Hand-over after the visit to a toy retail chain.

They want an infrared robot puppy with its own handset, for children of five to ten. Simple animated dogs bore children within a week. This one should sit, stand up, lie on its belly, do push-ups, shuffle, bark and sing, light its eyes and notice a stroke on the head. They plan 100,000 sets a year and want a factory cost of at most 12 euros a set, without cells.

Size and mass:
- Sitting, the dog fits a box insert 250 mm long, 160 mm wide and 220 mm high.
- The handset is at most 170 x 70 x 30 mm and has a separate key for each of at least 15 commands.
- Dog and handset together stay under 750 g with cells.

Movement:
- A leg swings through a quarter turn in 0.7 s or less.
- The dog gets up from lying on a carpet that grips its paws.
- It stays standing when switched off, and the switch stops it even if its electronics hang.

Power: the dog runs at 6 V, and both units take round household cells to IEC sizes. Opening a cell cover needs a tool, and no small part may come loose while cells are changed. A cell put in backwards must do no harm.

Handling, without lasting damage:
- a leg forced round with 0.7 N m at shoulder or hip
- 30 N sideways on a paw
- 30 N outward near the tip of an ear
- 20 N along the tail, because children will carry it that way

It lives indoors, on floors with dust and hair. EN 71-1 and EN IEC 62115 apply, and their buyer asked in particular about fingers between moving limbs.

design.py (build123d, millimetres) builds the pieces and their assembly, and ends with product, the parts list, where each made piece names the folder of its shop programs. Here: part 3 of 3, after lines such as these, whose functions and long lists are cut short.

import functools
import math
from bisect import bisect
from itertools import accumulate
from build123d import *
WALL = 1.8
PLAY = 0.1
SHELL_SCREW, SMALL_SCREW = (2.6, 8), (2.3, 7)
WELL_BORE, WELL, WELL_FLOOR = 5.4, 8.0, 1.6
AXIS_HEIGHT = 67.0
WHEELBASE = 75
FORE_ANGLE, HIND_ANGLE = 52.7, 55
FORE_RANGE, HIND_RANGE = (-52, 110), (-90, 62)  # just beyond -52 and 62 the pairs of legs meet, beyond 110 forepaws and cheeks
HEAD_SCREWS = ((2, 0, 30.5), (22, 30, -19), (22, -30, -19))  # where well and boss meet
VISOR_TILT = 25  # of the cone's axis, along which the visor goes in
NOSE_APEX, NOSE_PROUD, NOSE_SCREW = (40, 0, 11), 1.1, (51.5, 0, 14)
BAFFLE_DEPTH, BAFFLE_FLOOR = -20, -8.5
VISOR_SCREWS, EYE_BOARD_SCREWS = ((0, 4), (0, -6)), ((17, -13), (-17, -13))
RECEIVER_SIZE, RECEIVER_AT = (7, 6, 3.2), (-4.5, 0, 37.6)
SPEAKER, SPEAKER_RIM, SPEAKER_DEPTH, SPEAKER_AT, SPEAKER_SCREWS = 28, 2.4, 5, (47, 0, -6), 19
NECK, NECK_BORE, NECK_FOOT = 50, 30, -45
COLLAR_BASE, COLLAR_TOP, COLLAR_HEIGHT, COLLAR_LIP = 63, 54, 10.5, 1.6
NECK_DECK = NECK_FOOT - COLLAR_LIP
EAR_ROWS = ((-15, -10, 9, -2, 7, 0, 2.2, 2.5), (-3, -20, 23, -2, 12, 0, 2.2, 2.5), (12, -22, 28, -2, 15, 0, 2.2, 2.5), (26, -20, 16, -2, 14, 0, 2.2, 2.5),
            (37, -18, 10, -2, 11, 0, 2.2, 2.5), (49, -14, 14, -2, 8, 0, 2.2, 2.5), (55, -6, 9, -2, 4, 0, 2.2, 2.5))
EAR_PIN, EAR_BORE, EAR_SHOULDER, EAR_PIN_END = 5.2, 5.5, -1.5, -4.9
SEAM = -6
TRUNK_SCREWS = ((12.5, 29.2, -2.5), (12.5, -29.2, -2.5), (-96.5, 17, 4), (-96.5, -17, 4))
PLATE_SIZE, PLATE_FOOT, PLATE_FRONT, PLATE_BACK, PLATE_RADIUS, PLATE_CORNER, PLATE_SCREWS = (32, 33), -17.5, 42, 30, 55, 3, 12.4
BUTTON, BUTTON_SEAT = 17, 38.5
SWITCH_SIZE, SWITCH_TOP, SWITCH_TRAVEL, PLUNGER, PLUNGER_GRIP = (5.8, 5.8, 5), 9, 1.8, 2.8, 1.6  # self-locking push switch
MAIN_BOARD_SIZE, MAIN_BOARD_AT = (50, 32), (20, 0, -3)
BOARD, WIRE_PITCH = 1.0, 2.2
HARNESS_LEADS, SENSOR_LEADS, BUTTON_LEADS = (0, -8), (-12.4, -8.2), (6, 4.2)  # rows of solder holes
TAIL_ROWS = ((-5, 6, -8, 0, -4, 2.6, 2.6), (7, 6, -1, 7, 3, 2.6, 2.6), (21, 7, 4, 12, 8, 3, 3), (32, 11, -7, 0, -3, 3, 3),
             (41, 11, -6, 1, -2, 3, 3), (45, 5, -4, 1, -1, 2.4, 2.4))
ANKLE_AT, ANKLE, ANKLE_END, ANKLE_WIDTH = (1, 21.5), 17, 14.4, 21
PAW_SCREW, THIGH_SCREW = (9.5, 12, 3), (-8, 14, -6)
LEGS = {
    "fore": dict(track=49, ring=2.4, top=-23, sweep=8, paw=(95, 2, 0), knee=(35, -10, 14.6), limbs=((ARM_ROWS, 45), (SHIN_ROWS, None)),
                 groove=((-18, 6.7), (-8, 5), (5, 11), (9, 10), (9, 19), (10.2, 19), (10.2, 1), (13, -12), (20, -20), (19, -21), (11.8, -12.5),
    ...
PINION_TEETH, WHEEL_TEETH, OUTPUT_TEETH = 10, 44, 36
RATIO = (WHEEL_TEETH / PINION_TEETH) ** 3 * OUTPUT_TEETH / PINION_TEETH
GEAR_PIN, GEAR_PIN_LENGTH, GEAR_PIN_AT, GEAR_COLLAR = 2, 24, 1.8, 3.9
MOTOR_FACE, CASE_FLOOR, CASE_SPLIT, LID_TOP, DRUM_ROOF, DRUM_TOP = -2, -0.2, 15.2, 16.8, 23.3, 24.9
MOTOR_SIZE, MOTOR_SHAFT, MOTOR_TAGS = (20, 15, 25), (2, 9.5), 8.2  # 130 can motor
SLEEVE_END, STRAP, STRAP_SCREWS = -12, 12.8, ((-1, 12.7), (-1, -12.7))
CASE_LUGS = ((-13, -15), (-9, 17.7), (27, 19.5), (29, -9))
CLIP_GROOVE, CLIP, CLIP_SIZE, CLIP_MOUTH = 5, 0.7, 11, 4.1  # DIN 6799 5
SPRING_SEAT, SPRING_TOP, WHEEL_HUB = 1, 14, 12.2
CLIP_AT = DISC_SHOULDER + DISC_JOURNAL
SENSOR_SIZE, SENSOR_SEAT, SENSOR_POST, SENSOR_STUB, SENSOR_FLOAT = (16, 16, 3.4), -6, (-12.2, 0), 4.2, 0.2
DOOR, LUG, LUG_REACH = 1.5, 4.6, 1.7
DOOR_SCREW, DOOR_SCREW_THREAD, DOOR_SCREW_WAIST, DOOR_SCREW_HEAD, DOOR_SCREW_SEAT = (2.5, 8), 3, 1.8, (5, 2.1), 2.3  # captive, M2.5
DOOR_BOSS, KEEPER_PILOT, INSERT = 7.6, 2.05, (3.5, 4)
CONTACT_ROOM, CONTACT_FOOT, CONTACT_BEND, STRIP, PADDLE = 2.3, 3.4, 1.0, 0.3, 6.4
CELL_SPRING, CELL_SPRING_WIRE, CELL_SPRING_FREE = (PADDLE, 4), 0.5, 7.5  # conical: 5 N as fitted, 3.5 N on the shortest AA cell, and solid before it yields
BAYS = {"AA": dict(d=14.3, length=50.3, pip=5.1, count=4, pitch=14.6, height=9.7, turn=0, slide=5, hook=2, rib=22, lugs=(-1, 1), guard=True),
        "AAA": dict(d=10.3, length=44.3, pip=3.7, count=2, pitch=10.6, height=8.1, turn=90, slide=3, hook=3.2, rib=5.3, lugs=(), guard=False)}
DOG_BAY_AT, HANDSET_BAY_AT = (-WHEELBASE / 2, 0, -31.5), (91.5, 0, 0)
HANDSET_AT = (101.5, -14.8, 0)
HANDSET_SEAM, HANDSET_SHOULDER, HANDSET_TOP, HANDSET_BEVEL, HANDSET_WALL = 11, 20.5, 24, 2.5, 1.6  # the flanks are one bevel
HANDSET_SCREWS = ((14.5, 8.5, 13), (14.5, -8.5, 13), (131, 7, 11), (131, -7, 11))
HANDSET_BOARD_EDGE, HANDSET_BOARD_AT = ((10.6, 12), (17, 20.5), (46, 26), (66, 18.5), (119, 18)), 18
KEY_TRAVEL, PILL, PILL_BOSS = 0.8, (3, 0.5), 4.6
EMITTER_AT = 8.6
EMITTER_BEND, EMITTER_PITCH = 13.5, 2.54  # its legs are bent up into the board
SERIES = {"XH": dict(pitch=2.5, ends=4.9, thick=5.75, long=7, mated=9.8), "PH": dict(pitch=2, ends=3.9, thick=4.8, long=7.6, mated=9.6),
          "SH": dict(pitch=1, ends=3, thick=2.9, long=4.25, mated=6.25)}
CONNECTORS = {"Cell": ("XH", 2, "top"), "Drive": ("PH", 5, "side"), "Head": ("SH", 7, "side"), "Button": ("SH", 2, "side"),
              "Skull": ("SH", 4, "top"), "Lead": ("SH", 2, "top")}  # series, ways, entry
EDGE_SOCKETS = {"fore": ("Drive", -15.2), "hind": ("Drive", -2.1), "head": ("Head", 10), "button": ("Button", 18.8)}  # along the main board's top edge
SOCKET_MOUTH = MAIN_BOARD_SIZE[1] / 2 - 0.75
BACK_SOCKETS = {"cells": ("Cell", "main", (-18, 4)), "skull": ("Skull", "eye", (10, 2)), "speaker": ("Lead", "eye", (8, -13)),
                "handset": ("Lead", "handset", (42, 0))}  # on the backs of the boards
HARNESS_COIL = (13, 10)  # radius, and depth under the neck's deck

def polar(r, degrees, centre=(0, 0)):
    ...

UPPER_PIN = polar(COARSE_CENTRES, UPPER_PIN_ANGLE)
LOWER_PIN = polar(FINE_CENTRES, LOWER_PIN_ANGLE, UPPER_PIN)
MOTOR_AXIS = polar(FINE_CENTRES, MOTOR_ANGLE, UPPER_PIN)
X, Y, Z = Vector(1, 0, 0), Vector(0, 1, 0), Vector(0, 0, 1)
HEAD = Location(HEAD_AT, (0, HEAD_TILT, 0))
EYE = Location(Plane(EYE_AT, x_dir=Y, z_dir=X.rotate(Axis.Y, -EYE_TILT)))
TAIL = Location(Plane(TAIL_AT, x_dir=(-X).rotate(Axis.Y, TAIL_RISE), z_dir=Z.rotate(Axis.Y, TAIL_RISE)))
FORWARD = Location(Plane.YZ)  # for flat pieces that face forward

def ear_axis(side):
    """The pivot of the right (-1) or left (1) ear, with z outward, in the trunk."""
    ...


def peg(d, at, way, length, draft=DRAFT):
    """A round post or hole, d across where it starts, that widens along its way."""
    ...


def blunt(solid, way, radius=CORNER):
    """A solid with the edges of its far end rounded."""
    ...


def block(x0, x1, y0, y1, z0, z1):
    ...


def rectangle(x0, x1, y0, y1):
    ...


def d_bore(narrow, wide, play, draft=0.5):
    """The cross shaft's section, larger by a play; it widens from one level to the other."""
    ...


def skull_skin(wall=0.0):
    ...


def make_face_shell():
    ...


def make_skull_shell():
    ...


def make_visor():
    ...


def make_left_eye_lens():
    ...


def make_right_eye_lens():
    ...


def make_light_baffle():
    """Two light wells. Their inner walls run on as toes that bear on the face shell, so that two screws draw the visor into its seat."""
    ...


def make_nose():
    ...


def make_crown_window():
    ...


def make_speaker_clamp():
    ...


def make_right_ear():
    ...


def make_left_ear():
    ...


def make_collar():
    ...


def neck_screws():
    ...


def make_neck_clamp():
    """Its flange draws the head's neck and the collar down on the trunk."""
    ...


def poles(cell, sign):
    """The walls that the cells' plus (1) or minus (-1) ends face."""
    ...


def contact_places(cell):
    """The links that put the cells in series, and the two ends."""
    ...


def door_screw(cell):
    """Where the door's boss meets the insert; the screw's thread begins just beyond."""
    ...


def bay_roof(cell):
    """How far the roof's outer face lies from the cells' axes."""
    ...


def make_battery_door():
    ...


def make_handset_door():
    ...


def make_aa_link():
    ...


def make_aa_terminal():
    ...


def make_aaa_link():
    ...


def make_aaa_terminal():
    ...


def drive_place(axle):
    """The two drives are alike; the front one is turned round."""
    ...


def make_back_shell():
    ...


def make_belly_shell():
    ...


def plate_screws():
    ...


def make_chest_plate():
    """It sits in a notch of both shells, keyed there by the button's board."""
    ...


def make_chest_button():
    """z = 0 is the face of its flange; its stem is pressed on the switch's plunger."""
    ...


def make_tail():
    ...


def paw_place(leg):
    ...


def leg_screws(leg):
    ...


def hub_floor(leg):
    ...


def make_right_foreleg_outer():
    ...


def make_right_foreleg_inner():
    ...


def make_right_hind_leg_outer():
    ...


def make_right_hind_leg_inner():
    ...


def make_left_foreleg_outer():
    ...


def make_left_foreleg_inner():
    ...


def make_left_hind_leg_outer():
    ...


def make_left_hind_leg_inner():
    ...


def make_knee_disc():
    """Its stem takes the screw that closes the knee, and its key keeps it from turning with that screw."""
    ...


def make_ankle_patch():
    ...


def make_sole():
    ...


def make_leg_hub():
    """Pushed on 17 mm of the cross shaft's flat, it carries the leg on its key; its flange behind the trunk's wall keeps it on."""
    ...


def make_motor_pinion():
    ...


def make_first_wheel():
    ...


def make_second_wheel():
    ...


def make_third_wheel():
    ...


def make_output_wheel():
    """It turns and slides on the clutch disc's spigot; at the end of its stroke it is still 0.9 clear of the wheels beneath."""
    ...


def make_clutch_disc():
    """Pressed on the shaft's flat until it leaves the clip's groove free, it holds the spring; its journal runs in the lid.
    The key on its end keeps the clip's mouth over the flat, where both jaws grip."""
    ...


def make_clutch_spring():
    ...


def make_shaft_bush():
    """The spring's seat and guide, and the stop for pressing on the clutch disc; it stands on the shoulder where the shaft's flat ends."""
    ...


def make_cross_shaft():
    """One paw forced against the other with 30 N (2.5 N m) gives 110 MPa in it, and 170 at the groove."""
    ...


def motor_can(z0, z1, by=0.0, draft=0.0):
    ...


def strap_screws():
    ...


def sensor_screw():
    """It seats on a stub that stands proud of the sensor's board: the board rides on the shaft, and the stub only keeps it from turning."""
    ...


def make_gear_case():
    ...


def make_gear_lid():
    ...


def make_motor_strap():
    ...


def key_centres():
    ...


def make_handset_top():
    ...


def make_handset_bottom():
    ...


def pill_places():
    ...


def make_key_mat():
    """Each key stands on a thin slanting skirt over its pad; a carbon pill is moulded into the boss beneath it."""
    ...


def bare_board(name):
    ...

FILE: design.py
def make_main_board():
    return bare_board("main")


def make_button_board():
    return bare_board("button")


def make_eye_board():
    return bare_board("eye")


def make_sensor_board():
    return bare_board("sensor")


def make_handset_board():
    return bare_board("handset")


# Bought parts

def turned(profile):
    with BuildPart() as part:
        with BuildSketch(Plane.XZ):
            Polygon(*profile, align=None)
        revolve(axis=Axis.Z)
    return part.part


def tapping_screw(size, head):
    d, length = size
    with BuildPart() as screw:
        add(turned([(0, -length), (0.1 * d, -length), (d / 2, 0.8 * d - length), (d / 2, 0), (head / 2, 0), (head / 2, 0.48 * d), (0.63 * d, 0.83 * d), (0, 0.83 * d)]))
        with BuildSketch(Plane.XY.offset(0.83 * d)):
            Rectangle(d, 0.5)
            Rectangle(0.5, d)
        extrude(amount=-1, mode=Mode.SUBTRACT)
    return screw.part


def make_shell_screw():
    return tapping_screw(SHELL_SCREW, 4.9)


def make_small_screw():
    return tapping_screw(SMALL_SCREW, 4.4)


def washer_head_screw(screw, washer):
    with BuildPart() as flanged:
        add(screw)
        Cylinder(washer / 2, 0.6, align=(Align.CENTER, Align.CENTER, Align.MIN))
    return flanged.part


def make_ear_screw():
    return washer_head_screw(make_shell_screw(), 8)


def make_sensor_screw():
    return washer_head_screw(make_small_screw(), 7)


def make_door_screw():
    (d, length), (head, high), waist = DOOR_SCREW, DOOR_SCREW_HEAD, DOOR_SCREW_WAIST / 2
    with BuildPart() as screw:
        add(turned([(0, -length), (d / 2 - 0.3, -length), (d / 2, 0.3 - length), (d / 2, DOOR_SCREW_THREAD - length), (waist, DOOR_SCREW_THREAD - length),
                    (waist, 0), (head / 2, 0), (head / 2, high - 0.8), (head / 2 - 0.9, high), (0, high)]))
        with BuildSketch(Plane.XY.offset(high)):
            Rectangle(d, 0.5)
            Rectangle(0.5, d)
        extrude(amount=-1, mode=Mode.SUBTRACT)
    return screw.part


def make_door_insert():
    return turned(rectangle(DOOR_SCREW[0] / 2, INSERT[0] / 2, -INSERT[1], 0))


def make_gear_pin():
    r = GEAR_PIN / 2
    return turned([(0, 0), (r - 0.2, 0), (r, 0.2), (r, GEAR_PIN_LENGTH - 0.2), (r - 0.2, GEAR_PIN_LENGTH), (0, GEAR_PIN_LENGTH)])


def make_clip():
    with BuildPart() as clip:
        with BuildSketch():
            Circle(CLIP_SIZE / 2)
            Circle(CLIP_GROOVE / 2, mode=Mode.SUBTRACT)
            Rectangle(CLIP_SIZE, CLIP_MOUTH, align=(Align.MIN, Align.CENTER), mode=Mode.SUBTRACT)
        extrude(amount=CLIP)
    return clip.part


def make_motor_can():
    length = MOTOR_SIZE[2]
    with BuildPart() as can:
        add(blunt(motor_can(0, -length), Z))
        add([peg(6, (0, 0, 0), Z, 1.6, 0), peg(10, (0, 0, -length), -Z, 2, 0)])
        add([block(x - 0.15, x + 0.15, -1, 1, -length - 2, -length) for x in (MOTOR_TAGS, -MOTOR_TAGS)])
        add([peg(MOTOR_SHAFT[0] + 0.06, (0, 0, -length - 1), Z, length + 3, 0), peg(13.2, (0, 0, -19), Z, 16, 0)], mode=Mode.SUBTRACT)
    return can.part


def make_motor_rotor():
    with BuildPart() as rotor:
        add(peg(MOTOR_SHAFT[0], (0, 0, MOTOR_SHAFT[1]), -Z, MOTOR_SHAFT[1] + MOTOR_SIZE[2] + 0.9, 0))
        add(peg(12.6, (0, 0, -18.9), Z, 15.8, 0))
    return rotor.part


def make_sensor_body():
    with BuildPart() as sensor:
        Box(*SENSOR_SIZE, align=(Align.CENTER, Align.CENTER, Align.MIN))
        Hole(4.55)
        add(peg(13.1, (0, 0, 1), Z, 1.4, 0), mode=Mode.SUBTRACT)
    return sensor.part


def make_sensor_rotor():
    """Its wiper meets the gap in the track when the paws point straight up, which they never do."""
    with BuildPart() as rotor:
        add([peg(9, (0, 0, 0.05), Z, SENSOR_SIZE[2] - 0.05, 0), peg(13, (0, 0, 1.05), Z, 1.3, 0)])
        add(d_bore(0, SENSOR_SIZE[2], 0.02, 0), mode=Mode.SUBTRACT)
    return rotor.part


def dry_cell(cell):
    r, length, pip = BAYS[cell]["d"] / 2, BAYS[cell]["length"], BAYS[cell]["pip"] / 2
    return turned([(0, 0), (r - 0.4, 0), (r, 0.5), (r, length - 1.7), (r - 0.4, length - 1.2), (pip, length - 1.2), (pip, length), (0, length)])


def make_aa_cell():
    return dry_cell("AA")


def make_aaa_cell():
    return dry_cell("AAA")


def make_cell_spring():
    """The room that the conical coil takes as fitted."""
    (base, tip), length = CELL_SPRING, 2 * (CONTACT_ROOM - STRIP)
    return turned([(base / 2 - CELL_SPRING_WIRE, 0), (base / 2, 0), (tip / 2, length), (tip / 2 - CELL_SPRING_WIRE, length)])


def make_contact_pill():
    return turned(rectangle(0, PILL[0] / 2, 0, PILL[1]))

def connector_size(kind):
    series, ways, _ = CONNECTORS[kind]
    size = SERIES[series]
    return (ways - 1) * size["pitch"] + size["ends"], size["thick"], size["long"], size["mated"]


def make_plug(kind):
    """x along its row, z out of the socket's mouth; the rib keys it."""
    wide, thick, long, mated = connector_size(kind)
    with BuildPart() as plug:
        add(block(0.6 - wide / 2, wide / 2 - 0.6, 0.5 - thick / 2, thick / 2 - 0.5, 1.2, long))
        add(block(-0.5, 0.5, 0, thick / 2, 1.2, long))
        add(block(-wide / 2, wide / 2, 0.1 - thick / 2, thick / 2, long, mated))
    return plug.part


def make_socket(kind):
    wide, thick, long, _ = connector_size(kind)
    with BuildPart() as socket:
        Box(wide, thick, long, align=(Align.CENTER, Align.CENTER, Align.MIN))
        add(make_plug(kind), mode=Mode.SUBTRACT)
    return socket.part


def make_speaker():
    r = SPEAKER / 2
    return turned([(0, 0.8), (r - 1.5, 0.3), (r - 1.5, 0), (r, 0), (r, SPEAKER_RIM), (8, SPEAKER_RIM + 0.6), (8, SPEAKER_DEPTH), (0, SPEAKER_DEPTH)])


def make_receiver():
    with BuildPart() as receiver:
        Box(*RECEIVER_SIZE, align=(Align.CENTER, Align.CENTER, Align.MIN))
        with Locations((0, 0, RECEIVER_SIZE[2])):
            Sphere(2.2)
    return receiver.part


def make_touch_foil():
    with BuildPart() as foil:
        add(skull_skin(WALL + 0.02))
        add(block(-21, -5, 7, 18.5, 20, 50), mode=Mode.INTERSECT)
        add(skull_skin(WALL + 0.22), mode=Mode.SUBTRACT)
    return foil.part


def make_emitter():
    """A 3 mm LED; z = 0 is the back of its flange, and its legs are bent toward -y."""
    back, rise = EMITTER_AT - EMITTER_BEND, HANDSET_BOARD_AT - HANDSET_SEAM
    with BuildPart() as led:
        add(turned([(0, 0), (1.9, 0), (1.9, 1), (1.5, 1), (1.5, 3.66), (1.3, 4.4), (0.8, 4.95), (0, 5.16)]))
        for x in (EMITTER_PITCH / 2, -EMITTER_PITCH / 2):
            add([block(x - 0.25, x + 0.25, -0.25, 0.25, back, 0), block(x - 0.25, x + 0.25, -rise, 0.25, back - 0.25, back + 0.25)])
    return led.part


def make_switch_body():
    with BuildPart() as switch:
        Box(*SWITCH_SIZE, align=(Align.CENTER, Align.CENTER, Align.MIN))
        add([peg(PLUNGER + PLAY, (0, 0, 3), Z, 3, 0), peg(PLUNGER + 1.1, (0, 0, 3 - SWITCH_TRAVEL), Z, 1 + SWITCH_TRAVEL, 0)], mode=Mode.SUBTRACT)
    return switch.part


def make_switch_plunger():
    r = PLUNGER / 2
    return turned([(0, 3), (r + 0.5, 3), (r + 0.5, 4), (r, 4), (r, SWITCH_TOP), (0, SWITCH_TOP)])


# Where the pieces lie

TRUNK, HANDSET = Pos(0, 0, AXIS_HEIGHT), Pos(HANDSET_AT)
IN_HEAD, IN_EYE = TRUNK * HEAD, TRUNK * HEAD * EYE
IN_BAY = {"AA": TRUNK * Pos(DOG_BAY_AT), "AAA": HANDSET * Pos(HANDSET_BAY_AT)}
ANGLES, RANGES, AXLES = {"fore": FORE_ANGLE, "hind": HIND_ANGLE}, {"fore": FORE_RANGE, "hind": HIND_RANGE}, {"fore": 0, "hind": -WHEELBASE}
QUARTERS = [(leg, side) for leg in LEGS for side in (-1, 1)]
FLIP = Rot(180, 0, 0)


def facing(at, way):
    return Location(Plane(at, z_dir=way))


def driven(at, way, through):
    """A screw that passes through so much before it enters its boss at 'at'."""
    return facing(Vector(at) - way * through, -way)


def leg_place(leg, side):
    forward, down = polar(1, 90 - ANGLES[leg])
    return TRUNK * Location(Plane((AXLES[leg], side * LEGS[leg]["track"], 0), x_dir=(forward, 0, -down), z_dir=-Y))


def on_leg(leg, side, at):
    """A place on a leg, with z outward."""
    x, y, z = at
    return leg_place(leg, side) * Pos(x, y, -side * z) * (FLIP if side > 0 else Pos())


def in_case(axle):
    return TRUNK * drive_place(axle)


def shaft_angle(axle):
    return -90 + ANGLES[axle] * (1 if axle == "hind" else -1)


def on_shaft(axle, z=0.0):
    return in_case(axle) * Location((0, 0, z), (0, 0, shaft_angle(axle)))


def gear_train(axle):
    """The third, second and first wheel and the motor's pinion, each turned into mesh with the one before."""
    places, centre, angle, count = [], (0, 0), shaft_angle(axle), OUTPUT_TEETH
    for at in (UPPER_PIN, LOWER_PIN, UPPER_PIN, MOTOR_AXIS):
        line = math.degrees(math.atan2(at[1] - centre[1], at[0] - centre[0]))
        centre, angle, count = at, line + 180 + (180 - (angle - line) * count) / PINION_TEETH, WHEEL_TEETH
        places.append(in_case(axle) * Location((*at, 0), (0, 0, angle)))
    return places


def motor_place(axle):
    return in_case(axle) * Pos(*MOTOR_AXIS, MOTOR_FACE)


def sensor_place(axle):
    return in_case(axle) * Pos(0, 0, SENSOR_SEAT) * FLIP


def cell_places(cell):
    """Each spring pushes its cell against the plus plate."""
    return [IN_BAY[cell] * at * Pos(0, 0, 2 * CONTACT_ROOM - STRIP) for at in poles(cell, -1)]


def spring_places(cell):
    return [IN_BAY[cell] * at * Pos(0, 0, STRIP) for at in poles(cell, -1)]


def upright(x, z):
    return TRUNK * Pos(x, 0, z) * FORWARD


BOARD_PLACES = {"main": upright(MAIN_BOARD_AT[0], MAIN_BOARD_AT[2]), "eye": IN_EYE * Pos(0, 0, BAFFLE_DEPTH - BOARD), "handset": HANDSET * Pos(0, 0, HANDSET_BOARD_AT)}
SOCKETS = {  # each lead's kind of connector, and where that lies
    **{lead: (kind, BOARD_PLACES["main"] * Location((x, SOCKET_MOUTH - connector_size(kind)[2], BOARD + connector_size(kind)[1] / 2), (-90, 0, 180)))
       for lead, (kind, x) in EDGE_SOCKETS.items()},
    **{lead: (kind, BOARD_PLACES[board] * Pos(*at) * FLIP) for lead, (kind, board, at) in BACK_SOCKETS.items()},
}
SPEAKER_BACK = SPEAKER_AT[0] - SPEAKER_DEPTH
SHELL_SCREWS = {
    "nose": [IN_HEAD * driven(NOSE_SCREW, X, WELL_FLOOR)],
    "head": [IN_HEAD * driven(at, X, WELL_FLOOR) for at in HEAD_SCREWS],
    "neck": [IN_HEAD * driven((*at, NECK_DECK), Z, WALL) for at in neck_screws()],
    "trunk": [TRUNK * driven(at, Z, WELL_FLOOR) for at in TRUNK_SCREWS],
    "handset": [HANDSET * driven(at, Z, WELL_FLOOR) for at in HANDSET_SCREWS],
    **{("hub", *q): [on_leg(*q, (0, 0, hub_floor(q[0]) + WELL_FLOOR))] for q in QUARTERS},
    **{("leg", *q): [on_leg(*q, at - Z * WELL_FLOOR) * FLIP for at in leg_screws(q[0])] for q in QUARTERS},
}
SMALL_SCREWS = {
    "visor": [IN_EYE * driven((*at, BAFFLE_FLOOR), Z, DOOR) for at in VISOR_SCREWS],
    "eyes": [IN_EYE * driven((*at, BAFFLE_DEPTH), Z, BOARD) for at in EYE_BOARD_SCREWS],
    "speaker": [IN_HEAD * driven((SPEAKER_BACK, y, SPEAKER_AT[2]), X, DOOR) for y in (SPEAKER_SCREWS, -SPEAKER_SCREWS)],
    "button": [TRUNK * driven(at, X, BOARD) for at in plate_screws()],
    **{("lid", axle): [in_case(axle) * Pos(*at, LID_TOP) for at in CASE_LUGS] for axle in LEGS},
    **{("strap", axle): [in_case(axle) * driven((*at, SLEEVE_END), Z, DOOR) for at in strap_screws()] for axle in LEGS},
}


def copies(name, *numbers):
    return [f"{name}-{k}" for k in numbers]


def screws(job):
    name, table = ("Shell screw", SHELL_SCREWS) if job in SHELL_SCREWS else ("Small screw", SMALL_SCREWS)
    jobs = [key for key, places in table.items() for _ in places]
    return copies(name, *(k + 1 for k, key in enumerate(jobs) if key == job))


def socket_places(kind):
    return [place for its_kind, place in SOCKETS.values() if its_kind == kind]


def connector(lead, half):
    """The name of a lead's socket or plug."""
    kind = SOCKETS[lead][0]
    return f"{kind} {half}-{[name for name in SOCKETS if SOCKETS[name][0] == kind].index(lead) + 1}"


def point(place, *at):
    return [round(v, 3) for v in (place * Pos(*at)).position] if at else [round(v, 3) for v in place.position]


def heading(place, way):
    return [round(v, 4) for v in (place * Pos(way)).position - place.position]


def leg_name(leg, side):
    return f"{'Right' if side < 0 else 'Left'} {'foreleg' if leg == 'fore' else 'hind leg'}"


def put(names, place, way, travel, **more):
    return {"put": [names] if isinstance(names, str) else names, "from": heading(place, way), "travel": travel, **more}


def group(name, first, *steps):
    return {"group": name, "steps": [{"put": [first] if isinstance(first, str) else first}, *steps]}


def solder_socket(lead, board):
    return put(connector(lead, "socket"), BOARD_PLACES[board], Z if lead in EDGE_SOCKETS else -Z, 8)


def plug_in(lead):
    return put(connector(lead, "plug"), SOCKETS[lead][1], Z, connector_size(SOCKETS[lead][0])[2] - 0.5)


def axle_steps(axle, k):
    """One drive with its two legs."""
    case, one, pair = in_case(axle), lambda name: f"{name}-{k}", lambda name: copies(name, 2 * k - 1, 2 * k)
    steps = [group(f"{axle} motor", [one("Motor"), one("Motor rotor")], put(one("Motor pinion"), case, Z, 8)),
             group(f"{axle} sensor", one("Sensor board"), put([one("Angle sensor"), one("Sensor rotor")], case, -Z, 5)),
             group(f"{axle} clutch", one("Cross shaft"), put(one("Shaft bush"), case, Z, 47), put(one("Clutch spring"), case, Z, 46),
                   put(one("Output wheel"), case, Z, 33), put(one("Clutch disc"), case, Z, 36))]
    for n, side in ((2 * k - 1, -1), (2 * k, 1)):
        name, out = leg_name(axle, side), on_leg(axle, side, (0, 0, 0))
        steps.append(group(name, f"{name} inner-1", put(f"Leg hub-{n}", out, -Z, 20), put(screws(("hub", axle, side)), out, Z, 20),
                           put(f"Ankle patch-{n}", out, Z, 25), put(f"Sole-{n}", out, Z, 35), put(f"{name} outer-1", out, Z, 30),
                           put(f"Knee disc-{n}", out, Z, 12), put(screws(("leg", axle, side)), out, -Z, 30)))
    return [*steps, group(
        f"{axle} axle", one("Gear case"), put(f"@{axle} motor", case, -Z, 25), put(one("Motor strap"), case, -Z, 20), put(screws(("strap", axle)), case, -Z, 25),
        put(pair("Gear pin"), case, Z, 15), put(one("First wheel"), case, Z, 22), put(one("Second wheel"), case, Z, 20), put(one("Third wheel"), case, Z, 15),
        put(f"@{axle} clutch", case, Z, 70), put(one("Gear lid"), case, Z, 32), put(screws(("lid", axle)), case, Z, 20),
        put(one("Shaft clip"), on_shaft(axle), -X, 10), put(f"@{axle} sensor", case, -Z, 42), put(one("Sensor screw"), case, -Z, 20),
        *(put(f"@{leg_name(axle, side)}", TRUNK, Y * side, 20) for side in (-1, 1)))]


def sprung_contacts(cell):
    """Each minus plate with its spring."""
    count, first = BAYS[cell]["count"], 1 if cell == "AA" else BAYS["AA"]["count"] + 1
    return list(zip([f"{cell} terminal-1", *copies(f"{cell} link", *range(1, count))], copies("Cell spring", *range(first, first + count))))


def contact_groups(cell):
    return [group(f"{cell} contact {n}", plate, put(spring, at, Z, 5)) for n, ((plate, spring), at) in enumerate(zip(sprung_contacts(cell), spring_places(cell)), 1)]


def contact_steps(cell, k):
    sprung = [put(f"@{cell} contact {n + 1}", TRUNK, -Z, 25) for n in range(BAYS[cell]["count"])]
    return [put(f"Door insert-{k}", TRUNK, -Z, 15), *sprung, put(f"{cell} terminal-2", TRUNK, -Z, 25)]


def cell_steps(cell, lid, k):
    return [*(put(f"{cell} cell-{n + 1}", TRUNK, -Z, 25) for n in range(BAYS[cell]["count"])),
            {"put": [lid], "path": [[-BAYS[cell]["slide"], 0, 0], [0, 0, -15]]}, put(f"Door screw-{k}", TRUNK, -Z, 12)]


def axle_body(axle, k):
    names = [f"{name}-{k}" for name in ("Cross shaft", "Output wheel", "Clutch disc", "Clutch spring", "Shaft bush", "Shaft clip", "Sensor rotor")]
    for name in ("Leg hub", "Sole", "Ankle patch", "Knee disc"):
        names += copies(name, 2 * k - 1, 2 * k)
    for side in (-1, 1):
        names += [f"{leg_name(axle, side)} {half}-1" for half in ("inner", "outer")] + screws(("hub", axle, side)) + screws(("leg", axle, side))
    return names


def wire(d, colours, *stations):
    """Cores side by side through stations: frame, point, direction and, if not their own thickness along y, the step from core to core."""
    colours = colours.split()

    def station(k, place, at, way, step=Y * d):
        return ["trunk", point(place, *(Vector(at) + step * (k - (len(colours) - 1) / 2))), heading(place, Vector(way).normalized())]

    return [{"d": d, "finish": f"{colour} plastic", "through": [station(k, *s) for s in stations]} for k, colour in enumerate(colours)]


def plug(lead, pin, clear=2.5):
    """Straight into a plug, at one pin or at the middle of several."""
    kind, place = SOCKETS[lead]
    series, ways, _ = CONNECTORS[kind]
    pitch, end = SERIES[series]["pitch"], SERIES[series]["mated"]
    return [(place, ((pin - (ways + 1) / 2) * pitch, 0, z), -Z, X * pitch) for z in (end + clear, end)]


def service_coil():
    """One turn of the head's harness under the neck: 140 mm in all, so that the back lies beside the belly while it is plugged in."""
    r, depth = HARNESS_COIL
    return [(IN_HEAD, (*polar(r - k / 2, a), NECK_DECK - depth), (*polar(1, a - 90), 0), -Z * 0.8) for k, a in enumerate(range(90, -271, -90))]


def in_trunk(*stations):
    return [(TRUNK, *station) for station in stations]


def tab(cell, k):
    return IN_BAY[cell] * contact_places(cell)[1][k], (0, bay_roof(cell) + STRIP, -CONTACT_BEND - 0.6), Y + Z * 1.6


def motor_tag(axle, side):
    return motor_place(axle), (side * MOTOR_TAGS, 0.8, -MOTOR_SIZE[2] - 1.2), Y


def sensor_holes(axle):
    return sensor_place(axle), (*SENSOR_LEADS, BOARD), Z, X * WIRE_PITCH


def leads():
    """Every core."""
    def in_head(*stations):
        return [(IN_HEAD, *station) for station in stations]

    def skull_loop(y):
        """100 mm, so that the skull lies beside the face while it is plugged in."""
        return in_head(((-13, y, 19), (-1, 0, -1)), ((-23, y, 3), -Z), ((-13, y, -7), X), ((-2, y, 5), (0.5, 0, 1)))

    def cell_loop(y):
        """35 mm to spare under the cross shaft, so that the main board is plugged in above its slots."""
        return in_trunk(((-2, y - 2, -16), -Z), ((6, y - 2, -24), X), ((14, y - 2, -17), Z), ((9, y - 1, -11), -X), ((3.5, y, -5), Z))

    cables = [
        *wire(1.4, "red", tab("AA", 1), *in_trunk(((-8, -22, -9), X)), *cell_loop(-19.5), *plug("cells", 1, 1.5)),
        *wire(1.4, "black", tab("AA", 0), *in_trunk(((-50, -22, -10.5), X), ((-20, -19.5, -10.5), X), ((-8, -19, -10), X)), *cell_loop(-17), *plug("cells", 2, 1.5)),
        *wire(1, "red", motor_tag("fore", -1), *in_trunk(((-6, -20, 17), (1, 1, 0.5)), ((16, -11, 21), X)), *plug("fore", 1)),
        *wire(1, "black", motor_tag("fore", 1), *in_trunk(((-30, -27.4, 13.5), (0.3, 0.3, 1)), ((-22, -22, 18), X), ((-4, -17, 21), (1, 0.3, 0)),
                                                         ((16, -13, 21), X)), *plug("fore", 2)),
        *wire(0.8, "orange blue black", sensor_holes("fore"), *in_trunk(((12.4, -14, 13), Z, X * -1), ((17, -17, 20), X, -Y)), *plug("fore", 4)),
        *wire(1, "red", motor_tag("hind", 1),
              *in_trunk(((-36, 27, 13), X), ((-22, 24, 19), (1, -0.3, 0.4)), ((-4, 21, 23), X), ((9, 15, 22.5), (1, -1, -0.3)), ((19, 4, 19), (1, -0.8, -0.1))),
              *plug("hind", 1)),
        *wire(1, "black", motor_tag("hind", -1),
              *in_trunk(((-60, 27.6, 13.5), (0.3, -0.2, 1)), ((-52, 25.5, 17.5), X), ((-34, 26.5, 15), X), ((-22, 22.6, 19.6), (1, -0.3, 0.4)),
                        ((-4, 19.8, 23.5), X), ((8, 14, 22.5), (1, -1, -0.3)), ((19, 2, 19), (1, -0.8, -0.1))), *plug("hind", 2)),
        *wire(0.8, "orange blue black", sensor_holes("hind"),
              *in_trunk(((-84, 17, 14), (0.5, 0.3, 1), -Y * 0.8), ((-68, 21, 19), X, -Y * 0.8), ((-46, 22, 18), X, -Y * 0.8), ((-22, 20, 20.5), (1, 0, 0.4), -Y * 0.8),
                        ((-4, 18.6, 25.5), X, -Y * 0.8), ((7, 11, 22.8), (1, -1, -0.3), -Y * 1.2), ((19, -2, 19), (1, -0.8, -0.1), -Y * 1.6)), *plug("hind", 4)),
        *wire(0.8, "yellow black", (TRUNK, (PLATE_BACK, BUTTON_LEADS[0], SEAM + BUTTON_LEADS[1]), X, Y * WIRE_PITCH),
              *in_trunk(((34, 6, 4), Z), ((28.6, 10, 12), (-0.5, 0.3, 1)), ((25, 16, 19.5), (-0.5, 1, 0), Z * 0.8)), *plug("button", 1.5)),
        *wire(0.8, "orange black blue green yellow grey white", (BOARD_PLACES["eye"], (*HARNESS_LEADS, 0), -Z, Y * WIRE_PITCH),
              *in_head(((4, 0, -15), -Z, -Y * 0.8), ((0, 0, NECK_DECK), -Z, -Y * 0.8), ((-3, 5, NECK_DECK - 7), (-0.3, 1, -0.8), (Z + Y) * -0.6)),
              *service_coil(), *plug("head", 4)),
        *wire(0.8, "grey white", *in_head(((SPEAKER_AT[0] - SPEAKER_RIM, 4, SPEAKER_AT[2] + 11), -X, Y * 3), ((30, 8, 1), (-1, 0, -0.4)), ((18, 8, -2), -X), ((13, 8, 2.5), Z)),
              *plug("speaker", 1.5, 1.5)),
        *wire(0.7, "green black orange", *in_head((Vector(RECEIVER_AT) + Y, (0, 1, -0.7), X * WIRE_PITCH), ((-5, 7.5, 30), -Z, (X + Y) * 0.6)), *skull_loop(9.5), *plug("skull", 2)),
        *wire(0.7, "yellow", *in_head(((-12, 11, 39.8), -Z)), *skull_loop(11.5), *plug("skull", 4)),
    ]
    for k, side, colour in ((0, -1, "black"), (1, 1, "red")):  # with 50 mm to spare, so that the board is plugged in before it is laid in
        way = (((106, side * 10, 16), (-1, side * 0.6, 0)), ((96, side * 15, 11), -X), ((70, side * 15, 8), -X), ((56, side * 12, 8), -X), ((40, side * 17, 6), -X),
               ((27, side * 9, 5), -Y * side), ((35, side * 2, 4.5), X))
        cables += wire(0.8, colour, tab("AAA", k), *((HANDSET, *station) for station in way), *plug("handset", 2 - k))
    return cables


if __name__ == "__main__":
    shell_screw, small_screw, ear_screw = make_shell_screw(), make_small_screw(), make_ear_screw()
    sole, ankle_patch, knee_disc, leg_hub = make_sole(), make_ankle_patch(), make_knee_disc(), make_leg_hub()
    gear_case, gear_lid, gear_pin, motor_strap = make_gear_case(), make_gear_lid(), make_gear_pin(), make_motor_strap()
    motor, motor_rotor, motor_pinion = make_motor_can(), make_motor_rotor(), make_motor_pinion()
    first_wheel, second_wheel, third_wheel, output_wheel = make_first_wheel(), make_second_wheel(), make_third_wheel(), make_output_wheel()
    cross_shaft, shaft_bush, clip, clutch_disc, clutch_spring = make_cross_shaft(), make_shaft_bush(), make_clip(), make_clutch_disc(), make_clutch_spring()
    sensor_board, sensor_body, sensor_rotor = make_sensor_board(), make_sensor_body(), make_sensor_rotor()
    sensor_screw_piece, door_screw_piece, door_insert = make_sensor_screw(), make_door_screw(), make_door_insert()
    cell_spring, contact_pill = make_cell_spring(), make_contact_pill()
    sockets, plugs = {kind: make_socket(kind) for kind in CONNECTORS}, {kind: make_plug(kind) for kind in CONNECTORS}
    aa_cell, aa_link, aa_terminal, aaa_cell, aaa_terminal = make_aa_cell(), make_aa_link(), make_aa_terminal(), make_aaa_cell(), make_aaa_terminal()

    assembly = Compound(children=[
        TRUNK * make_belly_shell(),  # Belly shell-1
        TRUNK * make_back_shell(),  # Back shell-1
        TRUNK * make_chest_plate(),  # Chest plate-1
        upright(BUTTON_SEAT, SEAM) * make_chest_button(),  # Chest button-1
        upright(PLATE_BACK - BOARD, SEAM) * make_button_board(),  # Button board-1
        upright(PLATE_BACK, SEAM) * make_switch_body(),  # Power switch-1
        upright(PLATE_BACK, SEAM) * make_switch_plunger(),  # Switch plunger-1
        BOARD_PLACES["main"] * make_main_board(),  # Main board-1
        TRUNK * TAIL * make_tail(),  # Tail-1
        IN_BAY["AA"] * make_battery_door(),  # Battery door-1
        *[place * aa_cell for place in cell_places("AA")],  # AA cell
        *[IN_BAY["AA"] * place * aa_link for place in contact_places("AA")[0]],  # AA link
        *[IN_BAY["AA"] * place * aa_terminal for place in contact_places("AA")[1]],  # AA terminal

        IN_HEAD * Pos(0, 0, NECK_FOOT - COLLAR_HEIGHT) * make_collar(),  # Collar-1
        IN_HEAD * Pos(0, 0, NECK_DECK) * make_neck_clamp(),  # Neck clamp-1
        IN_HEAD * make_face_shell(),  # Face shell-1
        IN_HEAD * make_skull_shell(),  # Skull shell-1
        IN_HEAD * make_nose(),  # Nose-1
        IN_HEAD * make_crown_window(),  # Crown window-1
        IN_HEAD * Pos(RECEIVER_AT) * make_receiver(),  # Infrared receiver-1
        IN_HEAD * make_touch_foil(),  # Touch foil-1
        IN_HEAD * facing(SPEAKER_AT, -X) * make_speaker(),  # Speaker-1
        IN_HEAD * Pos(SPEAKER_BACK - DOOR, 0, SPEAKER_AT[2]) * FORWARD * make_speaker_clamp(),  # Speaker clamp-1
        IN_EYE * make_visor(),  # Visor-1
        IN_EYE * make_right_eye_lens(),  # Right eye lens-1
        IN_EYE * make_left_eye_lens(),  # Left eye lens-1
        IN_EYE * make_light_baffle(),  # Light baffle-1
        BOARD_PLACES["eye"] * make_eye_board(),  # Eye board-1
        TRUNK * ear_axis(-1) * make_right_ear(),  # Right ear-1
        TRUNK * ear_axis(1) * make_left_ear(),  # Left ear-1
        *[TRUNK * ear_axis(side) * Pos(0, 0, EAR_PIN_END) * FLIP * ear_screw for side in (-1, 1)],  # Ear screw

        leg_place("fore", -1) * make_right_foreleg_outer(),  # Right foreleg outer-1
        leg_place("fore", -1) * make_right_foreleg_inner(),  # Right foreleg inner-1
        leg_place("fore", 1) * make_left_foreleg_outer(),  # Left foreleg outer-1
        leg_place("fore", 1) * make_left_foreleg_inner(),  # Left foreleg inner-1
        leg_place("hind", -1) * make_right_hind_leg_outer(),  # Right hind leg outer-1
        leg_place("hind", -1) * make_right_hind_leg_inner(),  # Right hind leg inner-1
        leg_place("hind", 1) * make_left_hind_leg_outer(),  # Left hind leg outer-1
        leg_place("hind", 1) * make_left_hind_leg_inner(),  # Left hind leg inner-1
        *[leg_place(leg, side) * paw_place(leg) * sole for leg, side in QUARTERS],  # Sole
        *[leg_place(leg, side) * paw_place(leg) * Pos(*ANKLE_AT) * ankle_patch for leg, side in QUARTERS],  # Ankle patch
        *[on_leg(leg, side, LEGS[leg]["knee"]) * knee_disc for leg, side in QUARTERS],  # Knee disc
        *[on_leg(leg, side, (0, 0, -LEGS[leg]["track"])) * leg_hub for leg, side in QUARTERS],  # Leg hub

        *[in_case(axle) * gear_case for axle in LEGS],  # Gear case
        *[in_case(axle) * gear_lid for axle in LEGS],  # Gear lid
        *[in_case(axle) * Pos(*at, GEAR_PIN_AT) * gear_pin for axle in LEGS for at in (UPPER_PIN, LOWER_PIN)],  # Gear pin
        *[motor_place(axle) * motor for axle in LEGS],  # Motor
        *[motor_place(axle) * motor_rotor for axle in LEGS],  # Motor rotor
        *[in_case(axle) * Pos(*MOTOR_AXIS) * motor_strap for axle in LEGS],  # Motor strap
        *[gear_train(axle)[3] * motor_pinion for axle in LEGS],  # Motor pinion
        *[gear_train(axle)[2] * first_wheel for axle in LEGS],  # First wheel
        *[gear_train(axle)[1] * second_wheel for axle in LEGS],  # Second wheel
        *[gear_train(axle)[0] * third_wheel for axle in LEGS],  # Third wheel
        *[on_shaft(axle) * output_wheel for axle in LEGS],  # Output wheel
        *[on_shaft(axle) * clutch_disc for axle in LEGS],  # Clutch disc
        *[on_shaft(axle, SPRING_SEAT) * clutch_spring for axle in LEGS],  # Clutch spring
        *[on_shaft(axle) * cross_shaft for axle in LEGS],  # Cross shaft
        *[on_shaft(axle) * shaft_bush for axle in LEGS],  # Shaft bush
        *[on_shaft(axle, CLIP_AT) * clip for axle in LEGS],  # Shaft clip
        *[sensor_place(axle) * sensor_board for axle in LEGS],  # Sensor board
        *[sensor_place(axle) * Pos(0, 0, BOARD) * sensor_body for axle in LEGS],  # Angle sensor
        *[on_shaft(axle, SENSOR_SEAT - BOARD) * FLIP * sensor_rotor for axle in LEGS],  # Sensor rotor
        *[in_case(axle) * facing(sensor_screw(), -Z) * sensor_screw_piece for axle in LEGS],  # Sensor screw

        HANDSET * make_handset_bottom(),  # Handset bottom-1
        HANDSET * make_handset_top(),  # Handset top-1
        HANDSET * make_key_mat(),  # Key mat-1
        *[HANDSET * place * contact_pill for place in pill_places()],  # Contact pill
        BOARD_PLACES["handset"] * make_handset_board(),  # Handset board-1
        HANDSET * Location(Plane((EMITTER_AT, 0, HANDSET_SEAM), x_dir=Y, z_dir=-X)) * make_emitter(),  # Infrared emitter-1
        IN_BAY["AAA"] * make_handset_door(),  # Handset door-1
        *[place * aaa_cell for place in cell_places("AAA")],  # AAA cell
        IN_BAY["AAA"] * contact_places("AAA")[0][0] * make_aaa_link(),  # AAA link-1
        *[IN_BAY["AAA"] * place * aaa_terminal for place in contact_places("AAA")[1]],  # AAA terminal

        *[place * cell_spring for cell in BAYS for place in spring_places(cell)],  # Cell spring
        *[IN_BAY[cell] * facing(door_screw(cell), -Z) * door_insert for cell in BAYS],  # Door insert
        *[IN_BAY[cell] * facing((door_screw(cell).X, 0, DOOR_SCREW_SEAT), -Z) * door_screw_piece for cell in BAYS],  # Door screw

        *[place * sockets["Cell"] for place in socket_places("Cell")],  # Cell socket
        *[place * plugs["Cell"] for place in socket_places("Cell")],  # Cell plug
        *[place * sockets["Drive"] for place in socket_places("Drive")],  # Drive socket
        *[place * plugs["Drive"] for place in socket_places("Drive")],  # Drive plug
        *[place * sockets["Head"] for place in socket_places("Head")],  # Head socket
        *[place * plugs["Head"] for place in socket_places("Head")],  # Head plug
        *[place * sockets["Button"] for place in socket_places("Button")],  # Button socket
        *[place * plugs["Button"] for place in socket_places("Button")],  # Button plug
        *[place * sockets["Skull"] for place in socket_places("Skull")],  # Skull socket
        *[place * plugs["Skull"] for place in socket_places("Skull")],  # Skull plug
        *[place * sockets["Lead"] for place in socket_places("Lead")],  # Lead socket
        *[place * plugs["Lead"] for place in socket_places("Lead")],  # Lead plug

        *[place * shell_screw for places in SHELL_SCREWS.values() for place in places],  # Shell screw
        *[place * small_screw for places in SMALL_SCREWS.values() for place in places],  # Small screw
    ])

    WHITE, PINK, BLACK, GREY, NATURAL = "#f4f0f2 plastic", "#d4148c plastic", "#141216 plastic", "#86838a plastic", "#e9e4d4 plastic"
    MADE = [
        ("ABS", WHITE, ["Belly shell", "Back shell", "Chest plate", "Face shell", "Skull shell", "Battery door", "Neck clamp", "Speaker clamp", "Gear case", "Gear lid",
                        "Motor strap", *(f"{leg_name(*q)} {half}" for q in QUARTERS for half in ("outer", "inner"))]),
        ("ABS", PINK, ["Collar", "Right ear", "Left ear", "Knee disc"]),
        ("ABS", BLACK, ["Visor", "Nose", "Chest button", "Ankle patch", "Light baffle"]),
        ("ABS", GREY, ["Handset bottom", "Handset top", "Handset door"]),
        ("TPE", PINK, ["Tail", "Sole"]),
        ("PC", "#b9b2b8 plastic", ["Right eye lens", "Left eye lens", "Crown window"]),
        ("silicone", WHITE, ["Key mat"]),
        ("acetal (POM)", NATURAL, ["Motor pinion", "Second wheel", "Output wheel", "Leg hub"]),
        ("PA6", NATURAL, ["First wheel", "Third wheel", "Clutch disc", "Shaft bush"]),
        ("steel C45", "steel", ["Cross shaft"]),
        ("spring steel", "steel", ["Clutch spring"]),
        ("steel DC01", "nickel", ["AA link", "AA terminal", "AAA link", "AAA terminal"]),
        ("FR4", "green plastic", ["Main board", "Button board", "Eye board", "Sensor board", "Handset board"]),
    ]
    pieces = {name: {"folder": name.lower().replace(" ", "_"), "material": material, "finish": finish} for material, finish, names in MADE for name in names}
    for name in ("AA link", "AA terminal", "AAA link", "AAA terminal"):
        pieces[name]["set"] = True
    MOTOR = "130 can motor 6 V 4 ohm, 12500 rpm unloaded, with knurled shaft and 100 nF capacitor"
    SWITCH = "self-locking push switch 5.8 x 5.8 x 9, 30 V 0.1 A"
    SENSOR = "hollow-shaft potentiometer 16 mm, 10k, 330 degrees, 6 x 4.5 D bore"
    DRIVES = [("fore", "shoulders", 1), ("hind", "hips", 2)]
    TRAIN = [("third wheel", "Third wheel", UPPER_PIN), ("second wheel", "Second wheel", LOWER_PIN), ("first wheel", "First wheel", UPPER_PIN),
             ("motor", "Motor pinion", MOTOR_AXIS)]
    PILLS = copies("Contact pill", *range(1, len(key_centres()) + 1))
    ACROSS = [0, -1, 0]
    OUT_OF_THE_WAY = {"fore": {"hips": -15 - HIND_ANGLE}, "hind": {"shoulders": 100 - FORE_ANGLE}}  # both pairs of legs swing in one plane

    product = {
        "name": "Robo Zoe stunt puppy with handset",
        "yearly": 100000,
        "pieces": {
            **pieces,
            "Shell screw": {"bought": "TAPPING 2.6x8"},
            "Small screw": {"bought": "TAPPING 2.3x7"},
            "Ear screw": {"bought": "washer-head tapping screw 2.6x8", "material": "steel", "finish": "zinc steel", "grams": 0.5,
                          "threads": [{"male": True, "d": SHELL_SCREW[0], "pitch": -0.9, "from": [0, 0, 0], "to": [0, 0, -SHELL_SCREW[1]]}]},
            "Sensor screw": {"bought": "washer-head tapping screw 2.3x7", "material": "steel", "finish": "zinc steel", "grams": 0.4,
                             "threads": [{"male": True, "d": SMALL_SCREW[0], "pitch": -0.8, "from": [0, 0, 0], "to": [0, 0, -SMALL_SCREW[1]]}]},
            "Door screw": {"bought": "captive pan-head screw M2.5x8 with 3 mm of thread", "material": "steel", "finish": "zinc steel", "grams": 0.5,
                           "threads": [{"male": True, "d": DOOR_SCREW[0], "pitch": 0.45, "from": [0, 0, DOOR_SCREW_THREAD - DOOR_SCREW[1]], "to": [0, 0, -DOOR_SCREW[1]]}]},
            "Door insert": {"bought": "INSERT M2.5x4"},
            "Gear pin": {"bought": "ISO2338 2x24"},
            "Shaft clip": {"bought": "DIN6799 5"},
            "Cell spring": {"bought": f"conical battery contact spring, nickel-plated music wire {CELL_SPRING_WIRE}, free length {CELL_SPRING_FREE}, solid 2",
                            "material": "spring steel", "finish": "nickel", "grams": 0.12},
            "Contact pill": {"bought": "conductive carbon silicone pill 3 x 0.5, 100 ohm", "material": "silicone", "finish": BLACK, "grams": 0.005},
            **{f"{kind} {half}": {"bought": f"JST {series} connector, {ways} ways, {entry} entry", "material": "PA6", "finish": NATURAL}
               for kind, (series, ways, entry) in CONNECTORS.items() for half in ("socket", "plug")},
            "AA cell": {"bought": "CELL AA", "grams": 23},
            "AAA cell": {"bought": "CELL AAA", "grams": 11},
            "Motor": {"bought": MOTOR, "material": "steel", "finish": "zinc steel", "grams": 11},
            "Motor rotor": {"bought": MOTOR, "material": "steel", "finish": "steel", "grams": 6},
            "Angle sensor": {"bought": SENSOR, "material": "PBT", "finish": BLACK, "grams": 0.9},
            "Sensor rotor": {"bought": SENSOR, "material": "PBT", "finish": WHITE, "grams": 0.3},
            "Power switch": {"bought": SWITCH, "material": "PA6", "finish": BLACK, "grams": 0.2},
            "Switch plunger": {"bought": SWITCH, "material": "PA6", "finish": BLACK, "grams": 0.05},
            "Speaker": {"bought": "speaker 8 ohm 0.5 W 28 mm", "material": "steel", "finish": "zinc steel", "grams": 5},
            "Infrared receiver": {"bought": "infrared receiver 38 kHz 3.3 V", "material": "epoxy", "finish": BLACK, "grams": 0.3},
            "Infrared emitter": {"bought": "infrared LED 3 mm 940 nm 100 mA", "material": "epoxy", "finish": "clear", "grams": 0.15},
            "Touch foil": {"bought": "self-adhesive copper foil 12 x 16", "material": "copper", "finish": "copper", "grams": 0.1},
        },

        "bodies": {
            "trunk": ["Belly shell-1"],
            **{f"{axle} legs": axle_body(axle, k) for axle, _, k in DRIVES},
            **{f"{axle} {name}": [f"{piece}-{k}"] + [f"Motor rotor-{k}"] * (name == "motor") for axle, _, k in DRIVES for name, piece, _ in TRAIN},
            "right ear": ["Right ear-1", "Ear screw-1"],
            "left ear": ["Left ear-1", "Ear screw-2"],
            "button": ["Chest button-1", "Switch plunger-1"],
        },
        "joins": [
            ["Tail-1", "Back shell-1", "snap"],
            *([name, "Belly shell-1", "stake"] for name in copies("AA link", 1, 2, 3) + copies("AA terminal", 1, 2)),
            *([name, "Handset bottom-1", "stake"] for name in copies("AAA link", 1) + copies("AAA terminal", 1, 2)),
            ["Touch foil-1", "Skull shell-1", "glue"],
            ["Infrared receiver-1", "Skull shell-1", "glue"],  # hot melt
            *([spring, plate, "solder"] for cell in BAYS for plate, spring in sprung_contacts(cell)),
            *(["Key mat-1", pill, "overmould"] for pill in PILLS),
            ["Power switch-1", "Button board-1", "solder"],
            ["Chest button-1", "Switch plunger-1", "press"],
            ["Infrared emitter-1", "Handset board-1", "solder"],
            *([connector(lead, "socket"), "Main board-1", "solder"] for lead in EDGE_SOCKETS),
            *([connector(lead, "socket"), f"{board.title()} board-1", "solder"] for lead, (_, board, _) in BACK_SOCKETS.items()),
            *([f"Clutch disc-{k}", f"Cross shaft-{k}", "press"] for k in (1, 2)),
            *([f"Angle sensor-{k}", f"Sensor board-{k}", "solder"] for k in (1, 2)),
            *([f"Motor pinion-{k}", f"Motor rotor-{k}", "press"] for k in (1, 2)),
            *([f"Leg hub-{k}", f"Cross shaft-{(k + 1) // 2}", "press"] for k in (1, 2, 3, 4)),
        ],
        "joints": [
            # Each range holds with the other pair of legs out of the way; in other poses the controller stops sooner
            *({"name": joint, "type": "hinge", "on": "trunk", "moves": f"{axle} legs", "at": point(in_case(axle)), "axis": ACROSS,
               "range": [end - ANGLES[axle] for end in RANGES[axle]], "after": OUT_OF_THE_WAY[axle]} for axle, joint, _ in DRIVES),
            *({"name": f"{axle} {name}", "type": "hinge", "on": "trunk", "moves": f"{axle} {name}", "at": point(in_case(axle), *at, 0), "axis": ACROSS}
              for axle, _, _ in DRIVES for name, _, at in TRAIN),
            # The ears swing by their own weight and stay where it leaves them
            *({"name": name, "type": "hinge", "on": "trunk", "moves": name, "at": point(TRUNK * ear_axis(side)), "axis": heading(ear_axis(side), Z), "holds_by": "hand"}
              for name, side in (("right ear", -1), ("left ear", 1))),
            {"name": "button", "type": "slide", "on": "trunk", "moves": "button", "at": point(TRUNK, BUTTON_SEAT, 0, SEAM), "axis": [-1, 0, 0], "range": [0, SWITCH_TRAVEL]},
        ],
        "couples": [
            {"follows": f"{axle} {name}", "drive": f"{axle} {TRAIN[n - 1][0]}" if n else joint, "ratio": -(WHEEL_TEETH if n else OUTPUT_TEETH) / PINION_TEETH,
             "between": [f"{piece}-{k}", f"{TRAIN[n - 1][1] if n else 'Output wheel'}-{k}"]} for axle, joint, k in DRIVES for n, (name, piece, _) in enumerate(TRAIN)],
        # The motor gives 4.3 mN m an ampere and idles on 0.1 A. Rated: 0.54 A, 1.9 mN m at 8500 rpm, through 307:1 at 60 %. Stalled on the cells
        # at 1 A it would give 0.7 N m; the clutch slips from 0.55. Rising on a floor that grips (friction 0.8 to 1) asks 0.32 to 0.35 N m of the shoulders
        "drives": [{"joint": joint, "by": [f"Motor-{k}", f"Motor rotor-{k}"], "rated": 0.35, "peak": 0.55, "speed": round(8500 * 6 / RATIO)} for _, joint, k in DRIVES],
        "balances": True,
        "beside": ["Handset bottom-1"],
        # 6 V, 2.3 A at most: four AA cells, plug J1 (3 A), a resettable fuse, a guard against a reversed pack and the main switch transistor
        # The chest button (J5) latches, and holds that transistor's gate itself: released, it cuts drives and controller, whatever the program does
        # Motors (J2, J4, 2 A plugs; 1.1 A stalled): a bridge of 4 A transistors each, interlocked by its wiring, with a shunt; it brakes by shorting the winding
        # 3.3 V, 0.25 A: the regulator on the main board; controller, memory and amplifier
        # 3.3 V, switched, 20 mA: both angle sensors (J2, J4) and the head (J3), whose harness serves eyes, receiver, touch foil and speaker
        # 3 V, 0.1 A in pulses: two AAA cells in the handset, with fuse and guard; encoder and emitter. Its pause key brakes the motors
        "cables": leads(),
        "order": [
            *axle_steps("fore", 1),
            *axle_steps("hind", 2),
            *contact_groups("AA"),
            *contact_groups("AAA"),
            group("main board", "Main board-1", *(solder_socket(lead, "main") for lead in (*EDGE_SOCKETS, "cells")), plug_in("cells")),
            group("eye board", "Eye board-1", solder_socket("skull", "eye"), solder_socket("speaker", "eye")),
            group("handset board", "Handset board-1", solder_socket("handset", "handset"), put("Infrared emitter-1", TRUNK, -Z, 8), plug_in("handset")),
            group("key mat", PILLS, put("Key mat-1", TRUNK, Z, 10)),
            group("button board", "Button board-1", put(["Power switch-1", "Switch plunger-1"], TRUNK, X, 5)),
            group("chest", "Chest plate-1", put("Chest button-1", TRUNK, -X, 15), put("@button board", TRUNK, -X, 10), put(screws("button"), TRUNK, -X, 10)),
            group("visor", "Visor-1", put(["Right eye lens-1", "Left eye lens-1"], IN_EYE, -Z, 20)),
            group("skull", "Skull shell-1", put("Touch foil-1", IN_HEAD, X - Z, 35), put("Infrared receiver-1", IN_HEAD, X, 12), put("Crown window-1", IN_HEAD, X, 12),
                  *(step for k, name, side in ((1, "Right", -1), (2, "Left", 1))
                    for step in (put(f"{name} ear-1", ear_axis(side), Z, 15), put(f"Ear screw-{k}", ear_axis(side), -Z, 12)))),
            group("head", "Face shell-1", put("Nose-1", IN_HEAD, X, 15), put(screws("nose"), IN_HEAD, -X, 55), put("Speaker-1", IN_HEAD, -X, 50),
                  put("Speaker clamp-1", IN_HEAD, -X, 45), put(screws("speaker"), IN_HEAD, -X, 50), put("@visor", IN_HEAD, X.rotate(Axis.Y, -VISOR_TILT), 25),
                  {"put": ["Light baffle-1"], "path": [heading(IN_EYE, -Z * 6), heading(IN_HEAD, -Z * 11), heading(IN_HEAD, -X * 45)]}, put(screws("visor"), IN_EYE, -Z, 50),
                  put("@eye board", IN_EYE, -Z, 45), put(screws("eyes"), IN_EYE, -Z, 45), plug_in("speaker"), put("Neck clamp-1", IN_HEAD, -X, 25),
                  plug_in("skull"), put("@skull", IN_HEAD, -X, 45), put(screws("head"), IN_HEAD, -X, 60)),
            group("back", "Back shell-1", put("Tail-1", TRUNK, Z, 12), put("Collar-1", IN_HEAD, Z, 15), put("@head", IN_HEAD, Z, 20), put(screws("neck"), IN_HEAD, -Z, 50)),
            group("handset", "Handset bottom-1", *contact_steps("AAA", 2), put("@handset board", TRUNK, Z, 15),
                  put("@key mat", TRUNK, Z, 10), put("Handset top-1", TRUNK, Z, 20), put(screws("handset"), TRUNK, -Z, 25), *cell_steps("AAA", "Handset door-1", 2)),
            {"put": ["Belly shell-1"]},
            *contact_steps("AA", 1),
            put("@hind axle", TRUNK, Z, 100),
            put("@fore axle", TRUNK, Z, 100),
            put("@chest", TRUNK, Z, 40),
            put("@main board", TRUNK, Z, 45),
            *(plug_in(lead) for lead in EDGE_SOCKETS),
            put("@back", TRUNK, Z, 50),
            put(screws("trunk"), TRUNK, -Z, 45),
            *cell_steps("AA", "Battery door-1", 1),
            put("@handset", TRUNK, Z, 30),
        ],
        "show": [
            {"light": True, "seconds": 0.2},
            {"move": {"shoulders": -FORE_ANGLE, "hips": -HIND_ANGLE}, "seconds": 1},
            {"move": {"shoulders": 75 - FORE_ANGLE, "hips": -75 - HIND_ANGLE}, "seconds": 1.1},
            {"move": {"shoulders": 10 - FORE_ANGLE}, "seconds": 0.7},
            {"move": {"shoulders": 75 - FORE_ANGLE}, "seconds": 0.7},
            {"move": {"shoulders": -FORE_ANGLE, "hips": -HIND_ANGLE}, "seconds": 1.1},
            {"move": {"shoulders": 0, "hips": 0}, "seconds": 1},
        ],
        "spec": {
            "grams": 585,  # estimated: 500 g of dog and 85 g of handset, with their cells
            "volts": 6,
            "loads": [  # a child forces the legs, bends a paw or an ear outward, and lifts the dog by its tail
                *({"joint": joint, "newton_metres": 0.7} for _, joint, _ in DRIVES),
                {"on": "Right foreleg outer-1", "newtons": 30, "way": ACROSS, "at": point(leg_place("fore", -1) * paw_place("fore"), *PAW_SCREW)},
                {"on": "Right ear-1", "newtons": 30, "way": heading(ear_axis(-1), Z), "at": point(TRUNK * ear_axis(-1), EAR_ROWS[-2][0], 0, 0)},
                {"on": "Tail-1", "newtons": 20, "way": heading(TAIL, X), "at": point(TRUNK * TAIL, TAIL_ROWS[-2][0], 0, 0)},
            ],
        },
    }
